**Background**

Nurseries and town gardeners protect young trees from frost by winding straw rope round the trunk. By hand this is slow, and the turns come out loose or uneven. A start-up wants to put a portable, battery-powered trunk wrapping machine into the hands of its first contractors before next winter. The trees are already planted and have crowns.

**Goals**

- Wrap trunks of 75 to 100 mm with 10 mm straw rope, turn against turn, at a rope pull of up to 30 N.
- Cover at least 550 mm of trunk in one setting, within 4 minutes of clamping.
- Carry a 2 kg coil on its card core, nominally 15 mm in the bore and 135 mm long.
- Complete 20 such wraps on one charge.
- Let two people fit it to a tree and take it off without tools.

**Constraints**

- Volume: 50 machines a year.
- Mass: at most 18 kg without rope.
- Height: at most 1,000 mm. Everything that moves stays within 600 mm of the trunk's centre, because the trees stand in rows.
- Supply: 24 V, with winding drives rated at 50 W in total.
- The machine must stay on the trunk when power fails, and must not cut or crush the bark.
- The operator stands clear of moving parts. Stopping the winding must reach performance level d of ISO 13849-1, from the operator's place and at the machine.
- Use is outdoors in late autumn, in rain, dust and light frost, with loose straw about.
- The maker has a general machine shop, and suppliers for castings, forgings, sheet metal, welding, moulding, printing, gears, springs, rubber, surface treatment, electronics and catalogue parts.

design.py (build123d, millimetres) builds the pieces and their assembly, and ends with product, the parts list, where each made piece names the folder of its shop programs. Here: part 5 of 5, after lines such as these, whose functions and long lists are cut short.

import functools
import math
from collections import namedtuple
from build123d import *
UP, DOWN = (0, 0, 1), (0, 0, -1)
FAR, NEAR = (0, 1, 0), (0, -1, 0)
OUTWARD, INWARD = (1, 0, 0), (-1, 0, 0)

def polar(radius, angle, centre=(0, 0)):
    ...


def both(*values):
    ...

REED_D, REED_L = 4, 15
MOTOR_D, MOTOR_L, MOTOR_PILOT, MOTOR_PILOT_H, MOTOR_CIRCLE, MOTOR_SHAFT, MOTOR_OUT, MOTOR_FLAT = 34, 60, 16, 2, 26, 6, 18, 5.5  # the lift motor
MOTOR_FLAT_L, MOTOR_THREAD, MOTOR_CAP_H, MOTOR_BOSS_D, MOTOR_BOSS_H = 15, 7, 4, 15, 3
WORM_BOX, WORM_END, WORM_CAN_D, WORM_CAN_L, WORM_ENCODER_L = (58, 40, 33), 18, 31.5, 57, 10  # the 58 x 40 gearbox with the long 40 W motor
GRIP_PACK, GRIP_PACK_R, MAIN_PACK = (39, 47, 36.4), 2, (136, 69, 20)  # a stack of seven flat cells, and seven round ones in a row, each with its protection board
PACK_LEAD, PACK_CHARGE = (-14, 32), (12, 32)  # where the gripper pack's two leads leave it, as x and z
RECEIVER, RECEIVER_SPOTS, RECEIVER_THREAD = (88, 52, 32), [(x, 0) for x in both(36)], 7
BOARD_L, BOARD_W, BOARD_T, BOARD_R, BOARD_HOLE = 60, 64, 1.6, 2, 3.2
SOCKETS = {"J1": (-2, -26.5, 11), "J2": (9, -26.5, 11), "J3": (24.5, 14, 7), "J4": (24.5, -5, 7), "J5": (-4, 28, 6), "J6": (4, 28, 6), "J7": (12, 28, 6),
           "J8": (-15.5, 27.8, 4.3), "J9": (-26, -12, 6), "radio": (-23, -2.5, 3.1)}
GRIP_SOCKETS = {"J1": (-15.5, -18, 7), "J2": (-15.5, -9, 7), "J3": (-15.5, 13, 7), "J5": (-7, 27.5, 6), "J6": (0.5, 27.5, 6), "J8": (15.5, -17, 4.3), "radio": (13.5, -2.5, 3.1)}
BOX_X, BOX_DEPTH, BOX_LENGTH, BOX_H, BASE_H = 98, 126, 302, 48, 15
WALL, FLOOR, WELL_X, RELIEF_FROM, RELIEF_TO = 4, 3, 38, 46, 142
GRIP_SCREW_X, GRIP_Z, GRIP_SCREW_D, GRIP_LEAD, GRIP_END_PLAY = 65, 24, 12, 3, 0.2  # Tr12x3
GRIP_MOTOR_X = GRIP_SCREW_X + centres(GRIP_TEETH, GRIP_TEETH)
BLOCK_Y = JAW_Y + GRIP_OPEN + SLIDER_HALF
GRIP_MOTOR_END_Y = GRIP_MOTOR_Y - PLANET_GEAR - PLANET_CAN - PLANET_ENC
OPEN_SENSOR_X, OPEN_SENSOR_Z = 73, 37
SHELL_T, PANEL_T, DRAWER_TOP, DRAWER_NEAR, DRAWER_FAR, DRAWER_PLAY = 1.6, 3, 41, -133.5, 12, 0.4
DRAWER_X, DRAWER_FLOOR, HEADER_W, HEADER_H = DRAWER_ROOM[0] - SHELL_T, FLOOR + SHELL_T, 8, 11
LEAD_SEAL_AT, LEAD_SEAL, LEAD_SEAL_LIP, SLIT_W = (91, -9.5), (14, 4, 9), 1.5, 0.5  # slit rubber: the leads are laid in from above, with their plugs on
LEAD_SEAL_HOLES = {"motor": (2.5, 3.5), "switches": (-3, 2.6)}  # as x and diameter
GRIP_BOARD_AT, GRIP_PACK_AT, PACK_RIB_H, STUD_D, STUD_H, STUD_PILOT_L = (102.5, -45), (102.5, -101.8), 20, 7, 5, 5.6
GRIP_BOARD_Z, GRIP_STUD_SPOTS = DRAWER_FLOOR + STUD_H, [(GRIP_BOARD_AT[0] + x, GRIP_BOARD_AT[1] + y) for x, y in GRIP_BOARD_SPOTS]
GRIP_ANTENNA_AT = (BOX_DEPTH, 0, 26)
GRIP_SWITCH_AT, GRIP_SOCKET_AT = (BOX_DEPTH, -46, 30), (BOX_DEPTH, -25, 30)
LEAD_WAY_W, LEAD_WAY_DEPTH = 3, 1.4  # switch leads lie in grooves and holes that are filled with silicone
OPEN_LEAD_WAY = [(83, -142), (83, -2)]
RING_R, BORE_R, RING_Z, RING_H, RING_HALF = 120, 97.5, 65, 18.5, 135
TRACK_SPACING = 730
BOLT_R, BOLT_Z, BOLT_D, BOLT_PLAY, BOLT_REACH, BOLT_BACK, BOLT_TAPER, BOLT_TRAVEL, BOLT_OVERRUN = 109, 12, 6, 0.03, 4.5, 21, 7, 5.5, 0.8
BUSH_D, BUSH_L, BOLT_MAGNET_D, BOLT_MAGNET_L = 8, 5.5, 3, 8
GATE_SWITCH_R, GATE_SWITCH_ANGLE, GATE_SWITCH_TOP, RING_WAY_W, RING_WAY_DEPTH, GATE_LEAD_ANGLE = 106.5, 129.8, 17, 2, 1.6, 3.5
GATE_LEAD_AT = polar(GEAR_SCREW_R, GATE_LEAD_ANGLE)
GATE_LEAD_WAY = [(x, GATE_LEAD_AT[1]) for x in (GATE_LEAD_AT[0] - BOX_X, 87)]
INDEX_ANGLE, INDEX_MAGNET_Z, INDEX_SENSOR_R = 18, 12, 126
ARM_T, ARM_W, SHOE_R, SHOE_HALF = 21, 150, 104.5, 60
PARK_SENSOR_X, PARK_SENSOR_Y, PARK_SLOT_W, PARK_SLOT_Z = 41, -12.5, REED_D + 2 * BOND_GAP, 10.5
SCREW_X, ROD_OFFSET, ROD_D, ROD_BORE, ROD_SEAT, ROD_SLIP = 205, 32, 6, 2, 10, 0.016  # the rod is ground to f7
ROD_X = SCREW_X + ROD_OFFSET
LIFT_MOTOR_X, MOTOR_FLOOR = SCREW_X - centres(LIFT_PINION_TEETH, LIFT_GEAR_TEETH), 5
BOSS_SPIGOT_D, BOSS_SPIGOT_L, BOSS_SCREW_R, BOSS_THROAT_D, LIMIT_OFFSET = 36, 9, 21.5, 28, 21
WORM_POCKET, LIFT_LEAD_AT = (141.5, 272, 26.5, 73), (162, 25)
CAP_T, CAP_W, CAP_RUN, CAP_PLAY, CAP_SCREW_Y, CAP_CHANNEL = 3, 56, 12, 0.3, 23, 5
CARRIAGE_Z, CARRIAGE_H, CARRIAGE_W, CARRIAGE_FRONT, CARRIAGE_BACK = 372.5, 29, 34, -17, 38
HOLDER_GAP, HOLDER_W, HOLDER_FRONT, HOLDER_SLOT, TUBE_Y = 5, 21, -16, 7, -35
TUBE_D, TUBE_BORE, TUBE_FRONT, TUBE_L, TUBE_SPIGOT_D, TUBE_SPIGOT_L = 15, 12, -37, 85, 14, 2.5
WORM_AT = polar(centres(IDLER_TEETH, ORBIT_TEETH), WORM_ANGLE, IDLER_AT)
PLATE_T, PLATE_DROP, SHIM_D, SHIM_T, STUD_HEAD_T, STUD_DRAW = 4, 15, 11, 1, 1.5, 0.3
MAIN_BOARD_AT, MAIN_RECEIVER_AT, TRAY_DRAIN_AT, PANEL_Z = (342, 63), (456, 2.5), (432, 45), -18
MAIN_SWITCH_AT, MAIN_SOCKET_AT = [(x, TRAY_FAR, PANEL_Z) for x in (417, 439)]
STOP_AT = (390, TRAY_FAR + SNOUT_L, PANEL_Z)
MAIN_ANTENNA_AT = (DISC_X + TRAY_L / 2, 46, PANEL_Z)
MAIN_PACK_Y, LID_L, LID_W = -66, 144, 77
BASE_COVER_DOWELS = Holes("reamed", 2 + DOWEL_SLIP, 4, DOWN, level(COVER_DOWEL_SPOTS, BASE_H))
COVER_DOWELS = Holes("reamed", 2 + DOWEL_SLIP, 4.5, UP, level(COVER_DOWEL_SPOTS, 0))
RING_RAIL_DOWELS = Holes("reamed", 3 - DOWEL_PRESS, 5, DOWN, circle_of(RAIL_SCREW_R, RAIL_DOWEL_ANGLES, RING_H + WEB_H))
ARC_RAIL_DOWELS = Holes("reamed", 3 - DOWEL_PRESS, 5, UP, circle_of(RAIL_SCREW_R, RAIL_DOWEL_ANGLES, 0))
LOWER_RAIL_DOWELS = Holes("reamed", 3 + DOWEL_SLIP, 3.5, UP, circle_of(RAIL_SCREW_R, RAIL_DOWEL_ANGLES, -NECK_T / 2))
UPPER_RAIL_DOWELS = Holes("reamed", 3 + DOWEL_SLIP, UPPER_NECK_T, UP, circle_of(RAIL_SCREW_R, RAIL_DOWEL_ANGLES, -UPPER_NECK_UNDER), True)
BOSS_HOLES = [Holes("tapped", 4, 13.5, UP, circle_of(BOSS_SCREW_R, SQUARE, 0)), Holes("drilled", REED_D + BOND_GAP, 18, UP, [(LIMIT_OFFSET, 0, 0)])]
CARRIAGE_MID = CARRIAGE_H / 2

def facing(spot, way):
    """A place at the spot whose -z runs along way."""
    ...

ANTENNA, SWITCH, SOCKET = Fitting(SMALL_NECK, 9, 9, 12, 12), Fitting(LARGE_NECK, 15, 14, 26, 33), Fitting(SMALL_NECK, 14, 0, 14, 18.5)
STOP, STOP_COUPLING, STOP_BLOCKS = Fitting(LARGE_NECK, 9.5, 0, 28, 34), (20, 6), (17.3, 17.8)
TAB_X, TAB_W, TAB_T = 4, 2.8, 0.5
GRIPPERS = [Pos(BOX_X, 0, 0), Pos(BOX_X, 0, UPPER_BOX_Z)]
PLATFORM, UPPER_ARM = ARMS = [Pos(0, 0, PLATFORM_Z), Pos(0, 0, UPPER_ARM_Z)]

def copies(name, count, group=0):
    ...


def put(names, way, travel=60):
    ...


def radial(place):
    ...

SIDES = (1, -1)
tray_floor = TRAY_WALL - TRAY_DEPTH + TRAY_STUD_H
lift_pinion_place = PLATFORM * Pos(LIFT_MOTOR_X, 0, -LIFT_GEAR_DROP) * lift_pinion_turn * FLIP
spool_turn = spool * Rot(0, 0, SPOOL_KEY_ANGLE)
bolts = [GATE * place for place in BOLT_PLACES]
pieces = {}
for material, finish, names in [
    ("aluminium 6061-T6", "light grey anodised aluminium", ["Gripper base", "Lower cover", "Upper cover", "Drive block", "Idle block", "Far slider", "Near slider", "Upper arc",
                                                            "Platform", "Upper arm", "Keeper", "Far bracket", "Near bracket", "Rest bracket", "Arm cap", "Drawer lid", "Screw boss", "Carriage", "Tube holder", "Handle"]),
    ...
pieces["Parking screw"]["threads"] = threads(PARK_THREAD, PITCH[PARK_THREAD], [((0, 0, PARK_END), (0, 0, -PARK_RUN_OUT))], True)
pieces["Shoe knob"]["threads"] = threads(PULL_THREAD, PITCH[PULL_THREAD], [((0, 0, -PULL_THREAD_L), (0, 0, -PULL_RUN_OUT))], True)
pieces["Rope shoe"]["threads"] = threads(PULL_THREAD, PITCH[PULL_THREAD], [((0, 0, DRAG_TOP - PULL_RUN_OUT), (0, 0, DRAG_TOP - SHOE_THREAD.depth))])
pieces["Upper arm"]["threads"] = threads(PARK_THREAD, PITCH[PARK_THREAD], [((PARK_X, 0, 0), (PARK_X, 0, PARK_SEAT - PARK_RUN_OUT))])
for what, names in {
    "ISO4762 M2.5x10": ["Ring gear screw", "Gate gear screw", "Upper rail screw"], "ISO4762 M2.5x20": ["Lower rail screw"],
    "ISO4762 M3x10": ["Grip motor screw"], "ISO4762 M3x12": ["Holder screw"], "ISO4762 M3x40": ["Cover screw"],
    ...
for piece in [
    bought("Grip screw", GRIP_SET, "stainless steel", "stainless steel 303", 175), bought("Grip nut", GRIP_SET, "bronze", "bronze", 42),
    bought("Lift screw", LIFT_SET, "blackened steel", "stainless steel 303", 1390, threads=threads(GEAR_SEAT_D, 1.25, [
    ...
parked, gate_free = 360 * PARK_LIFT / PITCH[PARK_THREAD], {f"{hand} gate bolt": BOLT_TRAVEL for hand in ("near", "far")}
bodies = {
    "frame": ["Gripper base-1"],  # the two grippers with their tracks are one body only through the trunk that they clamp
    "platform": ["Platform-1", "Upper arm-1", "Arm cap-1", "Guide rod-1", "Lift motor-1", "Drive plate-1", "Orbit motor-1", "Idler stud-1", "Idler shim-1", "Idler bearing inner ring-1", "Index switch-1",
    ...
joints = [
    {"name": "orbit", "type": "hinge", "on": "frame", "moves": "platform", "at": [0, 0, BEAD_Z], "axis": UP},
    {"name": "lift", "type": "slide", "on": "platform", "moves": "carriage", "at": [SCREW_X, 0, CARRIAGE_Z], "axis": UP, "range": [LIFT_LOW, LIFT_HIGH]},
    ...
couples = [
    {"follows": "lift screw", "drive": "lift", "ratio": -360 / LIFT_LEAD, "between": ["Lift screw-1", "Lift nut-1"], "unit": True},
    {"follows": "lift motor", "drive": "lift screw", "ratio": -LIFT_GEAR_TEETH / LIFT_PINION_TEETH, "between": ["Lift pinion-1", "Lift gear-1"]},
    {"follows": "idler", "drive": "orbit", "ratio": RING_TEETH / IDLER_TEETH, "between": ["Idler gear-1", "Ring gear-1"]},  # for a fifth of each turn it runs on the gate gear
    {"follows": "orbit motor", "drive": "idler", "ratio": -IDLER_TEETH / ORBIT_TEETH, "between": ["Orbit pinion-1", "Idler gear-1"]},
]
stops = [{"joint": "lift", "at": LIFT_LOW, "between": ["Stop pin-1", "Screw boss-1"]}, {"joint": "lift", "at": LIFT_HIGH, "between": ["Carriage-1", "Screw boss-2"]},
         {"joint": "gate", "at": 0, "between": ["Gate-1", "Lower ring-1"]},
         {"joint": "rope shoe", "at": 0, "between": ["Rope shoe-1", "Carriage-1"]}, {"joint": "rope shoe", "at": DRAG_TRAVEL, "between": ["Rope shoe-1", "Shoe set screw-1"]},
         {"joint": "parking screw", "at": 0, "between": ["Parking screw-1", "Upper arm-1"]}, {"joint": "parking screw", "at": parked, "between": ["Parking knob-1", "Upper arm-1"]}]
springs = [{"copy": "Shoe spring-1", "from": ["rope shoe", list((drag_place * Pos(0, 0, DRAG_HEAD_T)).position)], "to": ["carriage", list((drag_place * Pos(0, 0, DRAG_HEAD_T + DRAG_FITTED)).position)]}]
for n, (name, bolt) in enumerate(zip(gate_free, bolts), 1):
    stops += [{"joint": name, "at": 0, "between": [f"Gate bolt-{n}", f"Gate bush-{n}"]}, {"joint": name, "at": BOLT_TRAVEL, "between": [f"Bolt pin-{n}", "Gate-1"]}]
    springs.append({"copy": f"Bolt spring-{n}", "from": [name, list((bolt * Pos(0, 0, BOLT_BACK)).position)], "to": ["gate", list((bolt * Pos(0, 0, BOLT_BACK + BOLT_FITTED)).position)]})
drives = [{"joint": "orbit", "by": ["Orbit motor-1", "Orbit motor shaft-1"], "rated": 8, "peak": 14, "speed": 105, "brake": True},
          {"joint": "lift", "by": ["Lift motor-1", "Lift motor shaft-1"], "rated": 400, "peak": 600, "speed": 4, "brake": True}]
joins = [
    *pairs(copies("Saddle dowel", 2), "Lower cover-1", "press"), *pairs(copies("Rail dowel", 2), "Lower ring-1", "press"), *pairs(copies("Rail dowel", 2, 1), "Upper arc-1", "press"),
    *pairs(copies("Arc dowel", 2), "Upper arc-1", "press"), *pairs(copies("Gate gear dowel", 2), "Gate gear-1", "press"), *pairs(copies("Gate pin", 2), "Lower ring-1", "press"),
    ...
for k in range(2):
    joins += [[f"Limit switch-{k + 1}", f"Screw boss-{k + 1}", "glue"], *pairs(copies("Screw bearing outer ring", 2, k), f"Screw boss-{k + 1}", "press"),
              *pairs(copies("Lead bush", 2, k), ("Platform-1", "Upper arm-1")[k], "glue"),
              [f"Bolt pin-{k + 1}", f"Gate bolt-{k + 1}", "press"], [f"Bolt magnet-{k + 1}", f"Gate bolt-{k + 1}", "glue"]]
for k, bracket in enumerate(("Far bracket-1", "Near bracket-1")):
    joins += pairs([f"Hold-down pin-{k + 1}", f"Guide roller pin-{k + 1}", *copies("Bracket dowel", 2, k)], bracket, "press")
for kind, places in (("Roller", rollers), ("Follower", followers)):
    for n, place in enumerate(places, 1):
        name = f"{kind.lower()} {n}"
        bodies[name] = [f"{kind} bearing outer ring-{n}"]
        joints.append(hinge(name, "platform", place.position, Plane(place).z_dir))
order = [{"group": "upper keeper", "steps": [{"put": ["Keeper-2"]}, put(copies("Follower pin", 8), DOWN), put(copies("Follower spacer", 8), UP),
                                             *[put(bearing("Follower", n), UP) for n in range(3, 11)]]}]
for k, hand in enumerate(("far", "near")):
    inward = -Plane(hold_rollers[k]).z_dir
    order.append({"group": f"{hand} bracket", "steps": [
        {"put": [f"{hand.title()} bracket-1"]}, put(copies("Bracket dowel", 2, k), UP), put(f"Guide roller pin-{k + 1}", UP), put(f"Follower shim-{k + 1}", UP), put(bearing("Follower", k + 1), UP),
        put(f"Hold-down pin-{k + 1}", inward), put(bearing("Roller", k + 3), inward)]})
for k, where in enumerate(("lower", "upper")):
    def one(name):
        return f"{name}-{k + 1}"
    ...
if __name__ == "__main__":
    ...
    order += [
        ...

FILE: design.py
        {"group": "gate", "steps": [
            {"put": ["Gate-1"]}, put("Gate gear-1", DOWN), put(copies("Gate gear dowel", 2), DOWN), put(copies("Gate gear screw", 3), DOWN),
            *[step for n, (name, bolt) in enumerate(zip(gate_free, bolts), 1) for step in (
                put(f"Bolt spring-{n}", -Plane(bolt).z_dir), put(f"@{name}", -Plane(bolt).z_dir), put(f"Bolt pin-{n}", Plane(bolt).x_dir))]]},
        {"group": "ring", "steps": [{"put": ["Lower ring-1"]}, put(copies("Rail dowel", 2), UP), put(copies("Gate pin", 2), DOWN), put("Index magnet-1", radial(Rot(0, 0, INDEX_ANGLE))),
                                    put(copies("Gate switch", 2), DOWN), *[{"put": [f"Gate bush-{n}"], "path": [list(BUSH_L * 1.1 * Plane(bolt).z_dir), [0, 0, 40]]} for n, bolt in enumerate(bolts, 1)]]},
        {"group": "shut ring", "steps": [{"put": ["@gate"]}, put("@ring", DOWN) | {"aside": {copy: list(BOLT_TRAVEL * Plane(bolt).z_dir) for name, bolt in zip(gate_free, bolts) for copy in bodies[name]}}]},
        {"group": "spool pin", "steps": [{"put": ["Spool pin-1"]}, put("Spool key-1", radial(spool_turn))]},
        {"group": "lower cover", "steps": [{"put": ["Lower cover-1"]}, put(copies("Saddle dowel", 2), UP)]},
        {"group": "head", "steps": [{"put": ["@upper gripper"]}, put("Upper cover-1", UP), put(copies("Cover screw", 4, 1), UP), put("Rib screw-3", DOWN), put("Upper arc-1", DOWN), put(copies("Arc dowel", 2), DOWN),
                                    put(copies("Arc screw", 4), DOWN), put(copies("Rail dowel", 2, 1), DOWN)]},
        {"put": ["@lower shoe"]},
        put("Sealing bush-1", UP), put(["Lift motor-1", "Lift motor shaft-1"], UP), put(copies("Lift motor screw", 4), DOWN), put("Lift pinion-1", DOWN), put("Pinion set screw-1", radial(lift_pinion_place)),
        put("Lift screw-1", UP, 80), {"put": ["Lift key-1"], "path": [[3, 0, 0], [0, 0, -60]]}, put("Lift gear-1", DOWN), put("End nut-1", DOWN),
        put("Guide rod-1", UP), put("@carriage", UP, 500), put("@upper shoe", UP), put("End washer-1", UP), put("End nut-2", UP), put("Cap seal-1", UP), put("Arm cap-1", UP), put(copies("Cap screw", 2), UP),
        put(["Spool bearing inner ring-2", "Spool bearing outer ring-2"], DOWN), put(["Spool bearing inner ring-1", "Spool bearing outer ring-1"], DOWN), put("Brake plate-1", DOWN),
        put(copies("Brake plate screw", 3), DOWN), put("@spool pin", UP, 80), put("Felt washer-1", DOWN), put("Brake disc-1", DOWN), put("Brake spring-1", DOWN), put("Spring washer-1", DOWN), put("Tension nut-1", DOWN),
        put("@shut ring", DOWN), put(copies("Lower rail screw", 10), DOWN), put("Ring gear-1", DOWN), put(copies("Ring gear screw", 10), DOWN),
        put("@far bracket", DOWN), put("@near bracket", DOWN), put("@rest bracket", DOWN), put(copies("Bracket screw", 3), DOWN), put(copies("Plate spacer", 3), DOWN), put("@orbit drive", DOWN), put(copies("Plate screw", 3), DOWN),
        put("Gear guard-1", DOWN), put("@tray", DOWN), put("Main battery-1", DOWN), put("Battery lid-1", DOWN), put(copies("Shell washer", 12), DOWN), put(copies("Shell screw", 12), DOWN),
        put("Saddle-1", DOWN), put(copies("Saddle screw", 5), DOWN), put("@lower cover", DOWN), put(copies("Saddle foot screw", 4), DOWN), put("@lower gripper", DOWN), put(copies("Cover screw", 4), UP),
        put(copies("Rib screw", 2), DOWN), put("@head", UP), put(copies("Upper rail screw", 10), DOWN),
        put("@lower drawer", OUTWARD), put("@upper drawer", OUTWARD), put(copies("Drawer washer", 4), OUTWARD), put(copies("Drawer screw", 4), OUTWARD),
        put(["Handset-1", "Handset emergency stop-1"], FAR),
    ]

    # ============================================================ Cables
    def cable(d, finish, body, place, *points):
        return {"d": d, "finish": finish, "through": [[body, list((place * Pos(*at)).position), list(way)] for at, way in points]}

    def socket(name, board, pole=0, way=DOWN, sockets=SOCKETS):
        x, y, height = sockets[name]
        return tuple((board * Pos(x - 2 * pole, y, BOARD_T + height)).position), way

    def grip_socket(name, way=DOWN):
        return socket(name, Pos(*GRIP_BOARD_AT, GRIP_BOARD_Z), way=way, sockets=GRIP_SOCKETS)

    def pack_lead(x, z):
        return GRIP_PACK_AT[0] + x, GRIP_PACK_AT[1] + GRIP_PACK[1] / 2, DRAWER_FLOOR + z

    def through_seal(hole, aside=0, up=0):
        return [((LEAD_SEAL_AT[0] + LEAD_SEAL_HOLES[hole][0] + aside, LEAD_SEAL_AT[1] + y, DRAWER_TOP - LEAD_SEAL[2] / 2 + up), NEAR) for y in both(LEAD_SEAL[1] / 2)]

    def floor_slack(aside):
        return [((90, 12 + aside, 4.5), OUTWARD), ((95, 12 + aside, 9.5), UP), ((90, 12 + aside, 14.5), INWARD), ((80, 12 + aside, 25), UP), ((82, 2, 35 + aside), (1, -2, 0.4))]

    def roof_slack(aside):
        return [((94, 11 + aside, 28), DOWN), ((89, 11 + aside, 22), INWARD), ((84, 11 + aside, 28), UP), ((86 + aside, 2, 38.5 + aside), (0.2, -1, 0))]

    def back_of(at, way, fitting, tab=0):
        return tuple((facing(at, way) * Pos(tab * TAB_X, 0, -fitting.depth)).position)

    PLUS, MINUS, STOP_LEAD, CHARGE = (2, "red plastic"), (2, "black plastic"), (3, "yellow plastic"), (2.4, "red plastic")
    MOTOR_LEAD, TWIN, COAX, PACK_TWIN = (3.5, "black plastic"), (1.2, "grey plastic"), (1.1, "black plastic"), (2.8, "red plastic")
    reed_y, floor_z = -BLOCK_Y - 0.5 - REED_L, FLOOR - LEAD_WAY_DEPTH / 2
    # The leads that enter a drawer have slack in the bay before the motor, enough to draw it right out
    motor_slack = [((98, 4.5, 13.5), (-0.3, 0, -1)), ((84, 4.5, 6), (-1, 0, 0.3)), ((76.5, 4.5, 19), (0.2, 0, 1)), ((85, 4, 29.5), (1.2, 0, 1))]
    cables = [cable(*kind, "frame", gripper, *points) for gripper in GRIPPERS for kind, *points in [
        (PACK_TWIN, (pack_lead(*PACK_LEAD), FAR), grip_socket("J1")),
        (PLUS, (back_of(GRIP_SWITCH_AT, INWARD, SWITCH, 1), INWARD), ((86, -46, 26), (0, -1, -1)), grip_socket("J2")),
        (PLUS, (back_of(GRIP_SWITCH_AT, INWARD, SWITCH, -1), INWARD), grip_socket("J2")),
        (CHARGE, (back_of(GRIP_SOCKET_AT, INWARD, SOCKET), INWARD), ((100, -34, 38.6), NEAR), ((100, -54, 38.6), NEAR), (pack_lead(*PACK_CHARGE), NEAR)),
        (MOTOR_LEAD, ((GRIP_MOTOR_X, GRIP_MOTOR_END_Y, GRIP_Z), NEAR), *motor_slack, *through_seal("motor"), grip_socket("J3")),
        (COAX, (back_of(GRIP_ANTENNA_AT, INWARD, ANTENNA), INWARD), ((109.5, -6, 23), NEAR), ((111, -30, 18.5), NEAR), grip_socket("radio", (0.3, -1, -0.4))),
        (TWIN, ((OPEN_SENSOR_X, reed_y, OPEN_SENSOR_Z), NEAR), ((76, reed_y - 6, 31), DOWN), ((82, reed_y - 6.5, 9), DOWN), ((OPEN_LEAD_WAY[0][0], reed_y + 1, floor_z), FAR),
         ((OPEN_LEAD_WAY[1][0], OPEN_LEAD_WAY[1][1] - 6, floor_z), FAR), ((82, -1, 3.8), (-1, 2, 0)), ((80, 6, 3.8), FAR), *floor_slack(-0.65),
         *through_seal("switches", up=-0.65), ((92, -19, 27), DOWN), grip_socket("J5")),
    ]]
    cables.append(cable(*TWIN, "frame", GRIPPERS[1], ((PARK_SENSOR_X, PARK_SENSOR_Y, PARK_SLOT_Z + REED_D / 2), NEAR), ((48, -20, 8), OUTWARD), ((68, -8, 4), (1, 1, 0)), ((78, 8, 4), (1, 2, 0)),
                        *floor_slack(0.65), *through_seal("switches", up=0.65), ((99, -21, 30), (1, 0, -1)), grip_socket("J6")))
    for side in SIDES:
        way_z, cover_z, (lead_x, lead_y) = RING_Z + RING_WAY_DEPTH / 2, BOX_H - LEAD_WAY_DEPTH / 2, GATE_LEAD_WAY[1]
        lead_y, angles = lead_y + 0.65 * side, [side * angle for angle in range(int(GATE_SWITCH_ANGLE) - 2, 6, -15)]
        in_ring = [((*polar(GATE_SWITCH_R, side * GATE_SWITCH_ANGLE), RING_Z + GATE_SWITCH_TOP - REED_L), DOWN),
                   *[((*polar(GATE_SWITCH_R, angle), way_z), (*polar(1, angle - side * 90), 0)) for angle in [*angles, GATE_LEAD_ANGLE + side * 1.5]],
                   ((GATE_LEAD_AT[0] + 2.2, lead_y, way_z), INWARD), *[((GATE_LEAD_AT[0], lead_y, z), DOWN) for z in (RING_Z - 1.5, BOX_H + 1.5)]]
        cables.append(cable(*TWIN, "frame", GRIPPERS[0], *[((x - BOX_X, y, z), way) for (x, y, z), way in in_ring],
                            *[((x, lead_y, cover_z), OUTWARD) for x in (GATE_LEAD_WAY[0][0] + 2.5, lead_x - 2.5)], ((lead_x, lead_y, BOX_H - FLOOR), DOWN), *roof_slack(0.65 * side),
                            *through_seal("switches", 0.62 * side, 0.4), ((99, -21 + side, 30), (1, 0, -1)), grip_socket("J6")))
    board, pack_y, limit_x = Location((*MAIN_BOARD_AT, tray_floor), 90), MAIN_PACK_Y + MAIN_PACK[1] / 2, SCREW_X + LIMIT_OFFSET
    receiver_y = MAIN_RECEIVER_AT[1] + RECEIVER[1] / 2
    reed_z, top = BOSS_HOLES[1].depth - REED_L, TRACK_SPACING + ARM_T - CAP_T
    lift_lead_angle = math.degrees(math.atan2(LIFT_LEAD_AT[1], LIFT_LEAD_AT[0] - LIFT_MOTOR_X))
    lift_lead = (*polar(MOTOR_D / 2 - 0.5, lift_lead_angle, (LIFT_MOTOR_X, 0)), MOTOR_FLOOR + MOTOR_L - 2 * MOTOR_CAP_H)
    cables += [cable(*kind, "platform", PLATFORM, *points) for kind, *points in [
        (PLUS, ((332, pack_y, 8), FAR), ((332, 34, 8), FAR), ((350, 47, 8), OUTWARD), ((400, 46, -4), OUTWARD), (back_of(MAIN_SWITCH_AT, NEAR, SWITCH, 1), FAR)),
        (PLUS, (back_of(MAIN_SWITCH_AT, NEAR, SWITCH, -1), NEAR), ((402, 46, -16), INWARD), ((379, 52, -2), (-2, 1, 0)), socket("J1", board, 1)),
        (MINUS, ((329, pack_y, 6), FAR), ((329, 38, 5), FAR), ((354, 63, -1), OUTWARD), socket("J1", board, -1)),
        (STOP_LEAD, socket("J2", board, 1, UP), ((380, 70, 3), OUTWARD), ((387, 72, -10), DOWN), (back_of(STOP_AT, NEAR, STOP, 1), FAR)),
        (STOP_LEAD, (back_of(STOP_AT, NEAR, STOP, -1), NEAR), ((397, 62, -26), NEAR), ((414, 44, -28), (1, -1, 0)), ((422, receiver_y, -28), NEAR)),
        (STOP_LEAD, ((416, receiver_y, -22), FAR), ((402, 41, -22), INWARD), ((386, 52, -12), (-1, 1, 2)), ((378, 67, 6), (-1, 1, 0)), socket("J2", board, -1)),
        (TWIN, ((416, receiver_y, -8), FAR), ((405, 36, -7), INWARD), ((364, 37, -7), INWARD), socket("J9", board)),
        (COAX, (back_of(MAIN_ANTENNA_AT, INWARD, ANTENNA), INWARD), ((436, receiver_y, -18), NEAR)),
        (CHARGE, (back_of(MAIN_SOCKET_AT, NEAR, SOCKET), NEAR), ((410, 42, 13), INWARD), ((340, 42, 13), INWARD), ((329, 30, 13), NEAR), ((329, pack_y, 13), NEAR)),
        (COAX, (back_of(MAIN_ANTENNA_AT, INWARD, ANTENNA), INWARD), ((416, 42, -13), INWARD), ((394, 40, -13), INWARD), ((352, 43, -13.5), INWARD), socket("radio", board)),
        (MOTOR_LEAD, ((WORM_AT[0] + WORM_BOX[0] - WORM_END + WORM_CAN_L + WORM_ENCODER_L, WORM_AT[1], 8), OUTWARD), ((308, WORM_AT[1], 8), OUTWARD), ((328, 72, 6), FAR), socket("J3", board)),
        (MOTOR_LEAD, (lift_lead, (*polar(1, lift_lead_angle), 0)), ((*LIFT_LEAD_AT, 46), DOWN), ((*LIFT_LEAD_AT, 16), DOWN), ((167, 29.2, 6.5), (2, 1, -1)), ((178, 29.2, 7), OUTWARD),
         ((200, 29.2, 13), OUTWARD), ((238, 29.2, 13), OUTWARD), ((270, 36.5, 13), OUTWARD), ((310, 36.5, 13), OUTWARD), ((326, 50, 13), (1, 2, 0)),
         ((345, 72, 6), FAR), socket("J4", board)),
        (TWIN, ((*polar(INDEX_SENSOR_R, INDEX_ANGLE), REED_L - PLATE_DROP - PLATE_T), UP), ((124, 36, -0.9), (1, -1, 0)), ((138, 29, -1), OUTWARD), ((152, 29, 2), OUTWARD), ((190, 29, 2), OUTWARD), ((238, 29, 7), OUTWARD),
         ((270, 37, 7), OUTWARD), ((306, 37, 7), OUTWARD), ((316, 48, 2), FAR), socket("J5", board)),
        (TWIN, ((limit_x, 0, ARM_T + reed_z), DOWN), ((limit_x, 0, 8), DOWN), ((limit_x + 6, 0, 2), OUTWARD), ((266, 0, 2), OUTWARD), ((276, 12, 3), FAR), ((276, 26, 4), FAR), ((284, 34, 4), OUTWARD),
         ((308, 34, 4), OUTWARD), ((319, 50, 2), FAR), socket("J6", board)),
        (TWIN, ((limit_x, 0, TRACK_SPACING - reed_z), UP), ((limit_x, 0, top - 7), UP), (((limit_x + ROD_X) / 2, 0, top - 1.5), OUTWARD), ((ROD_X, 0, top - 7), DOWN), ((ROD_X, 0, 9), DOWN),
         ((ROD_X + 5, 0, 4.5), OUTWARD), ((265, 0, 4.5), OUTWARD), ((273, 12, 6), FAR), ((273, 24, 8), FAR), ((282, 32, 9), OUTWARD), ((310, 32, 9), OUTWARD), ((322, 50, 4), FAR), socket("J7", board)),
    ]]

    # Dowel holes that lie far apart are held close
    tolerances = {name: {"general": "ISO 2768-mK", "features": [{"at": list(Vector(spot) + 2 * Vector(holes.way)), "d": holes.d, "size": "H7", "position": 0.04} for spot in holes.spots]}
                  for name, holes in [("Gripper base", BASE_COVER_DOWELS), ("Lower cover", COVER_DOWELS), ("Upper cover", COVER_DOWELS), ("Lower ring", RING_RAIL_DOWELS),
                                      ("Upper arc", ARC_RAIL_DOWELS), ("Lower bead rail", LOWER_RAIL_DOWELS), ("Upper bead rail", UPPER_RAIL_DOWELS)]}

    product = {
        "name": "Tree trunk wrapping machine", "yearly": 50, "pieces": pieces, "bodies": bodies, "joins": joins, "joints": joints, "stops": stops, "springs": springs, "couples": couples, "drives": drives, "order": order,

        # Supply: three packs of 7 lithium cells, 24 V (29.4 V full), each to J1 of its own board; no cable crosses a moving joint.
        # Platform's rails: 24 V through the main switch and a 5 A fuse; the motor rail, 24 V 4 A, through J2; 3.3 V 1 A from the converter, for the radio controller, encoders and switches.
        # Grippers' rails: 24 V 1.5 A through a 2 A fuse and the main switch on J2; 3.3 V 1 A from the converter.
        # Stop: the platform's motor rail runs from J2 through its stop button and both relays of the safety receiver. That button, the handset's, or the loss of its signal
        # cuts orbit and lift without any controller. The grippers have no rated stop: a relay in both motor leads is held only by pulses from the board's controller,
        # which sends them while the platform reports a live motor rail and a held jaw key. So a stop, a lost link or a hung controller cuts the jaws in 0.3 s, and they stay clamped.
        # Controls: the operator holds the handset outside the sweep. The receiver takes its supply from J9 and passes the keys on by it; J8 is only for programming.
        # Platform: orbit motor and encoder (1.7 A, limited to 3 A) on bridge U2 by J3; lift motor and encoder (0.6 A, 1 A at peak) on bridge U3 by J4; index switch on J5;
        # lower and upper limit switch on J6 and J7, the upper one through the guide rod.
        # Grippers: motor and encoder (1 A, limited to 1.5 A) on bridge U2 by relay K1 and J3; open switch on J5. On J6 the upper one has the parking switch,
        # and the lower one the two gate switches, in series in one plug, whose housing is clipped on after the leads are threaded through the saddle.
        # Interlocks: the orbit is barred, before any motion, unless both gate bolts are home, the parking switch is open, and both grippers have stopped on their clamping current
        # short of the shut stop. The jaws open only with the platform parked and the gate shut round the trunk, after the guarded key has been held for 2 s.
        # Each charging socket goes to its pack's protection board; the platform's antenna has a lead to the receiver and one to the U.FL of the controllers' own radio link.
        # The worm and the three screws hold without power, so there is no brake coil.
        "cables": cables, "tolerances": tolerances,
        "stands": False, "mounted": copies("Gripper base", 2),  # nothing is bolted down: the four jaws clamp the trunk and carry both bases
        "beside": ["Handset-1", "Handset emergency stop-1"],
        "tools": [{"on": "Rope tube-1", "at": [SCREW_X + TUBE_FRONT, TUBE_Y, CARRIAGE_Z + CARRIAGE_MID], "payload_kg": 3}],
        "carries": [{"on": ["Spool pin-1"], "newtons": 20}],  # 2 kg of rope on a card core, 15 in the bore and 135 long
        "spec": {"grams": 14500, "volts": 24, "watts": 50, "use": "outdoor"},
        "show": [{"move": {"parking screw": parked, "lower grip": 30, "upper grip": 30, "lift": -220}, "seconds": 1}, {"move": {"lower grip": 0, "upper grip": 0}, "seconds": 0.7},
                 {"move": {"parking screw": 0}, "seconds": 0.3}, {"move": {"orbit": 720, "lift": 300, "spool": 540}, "seconds": 4, "steady": True}, {"move": {"lift": 0}, "seconds": 0.6}],
    }
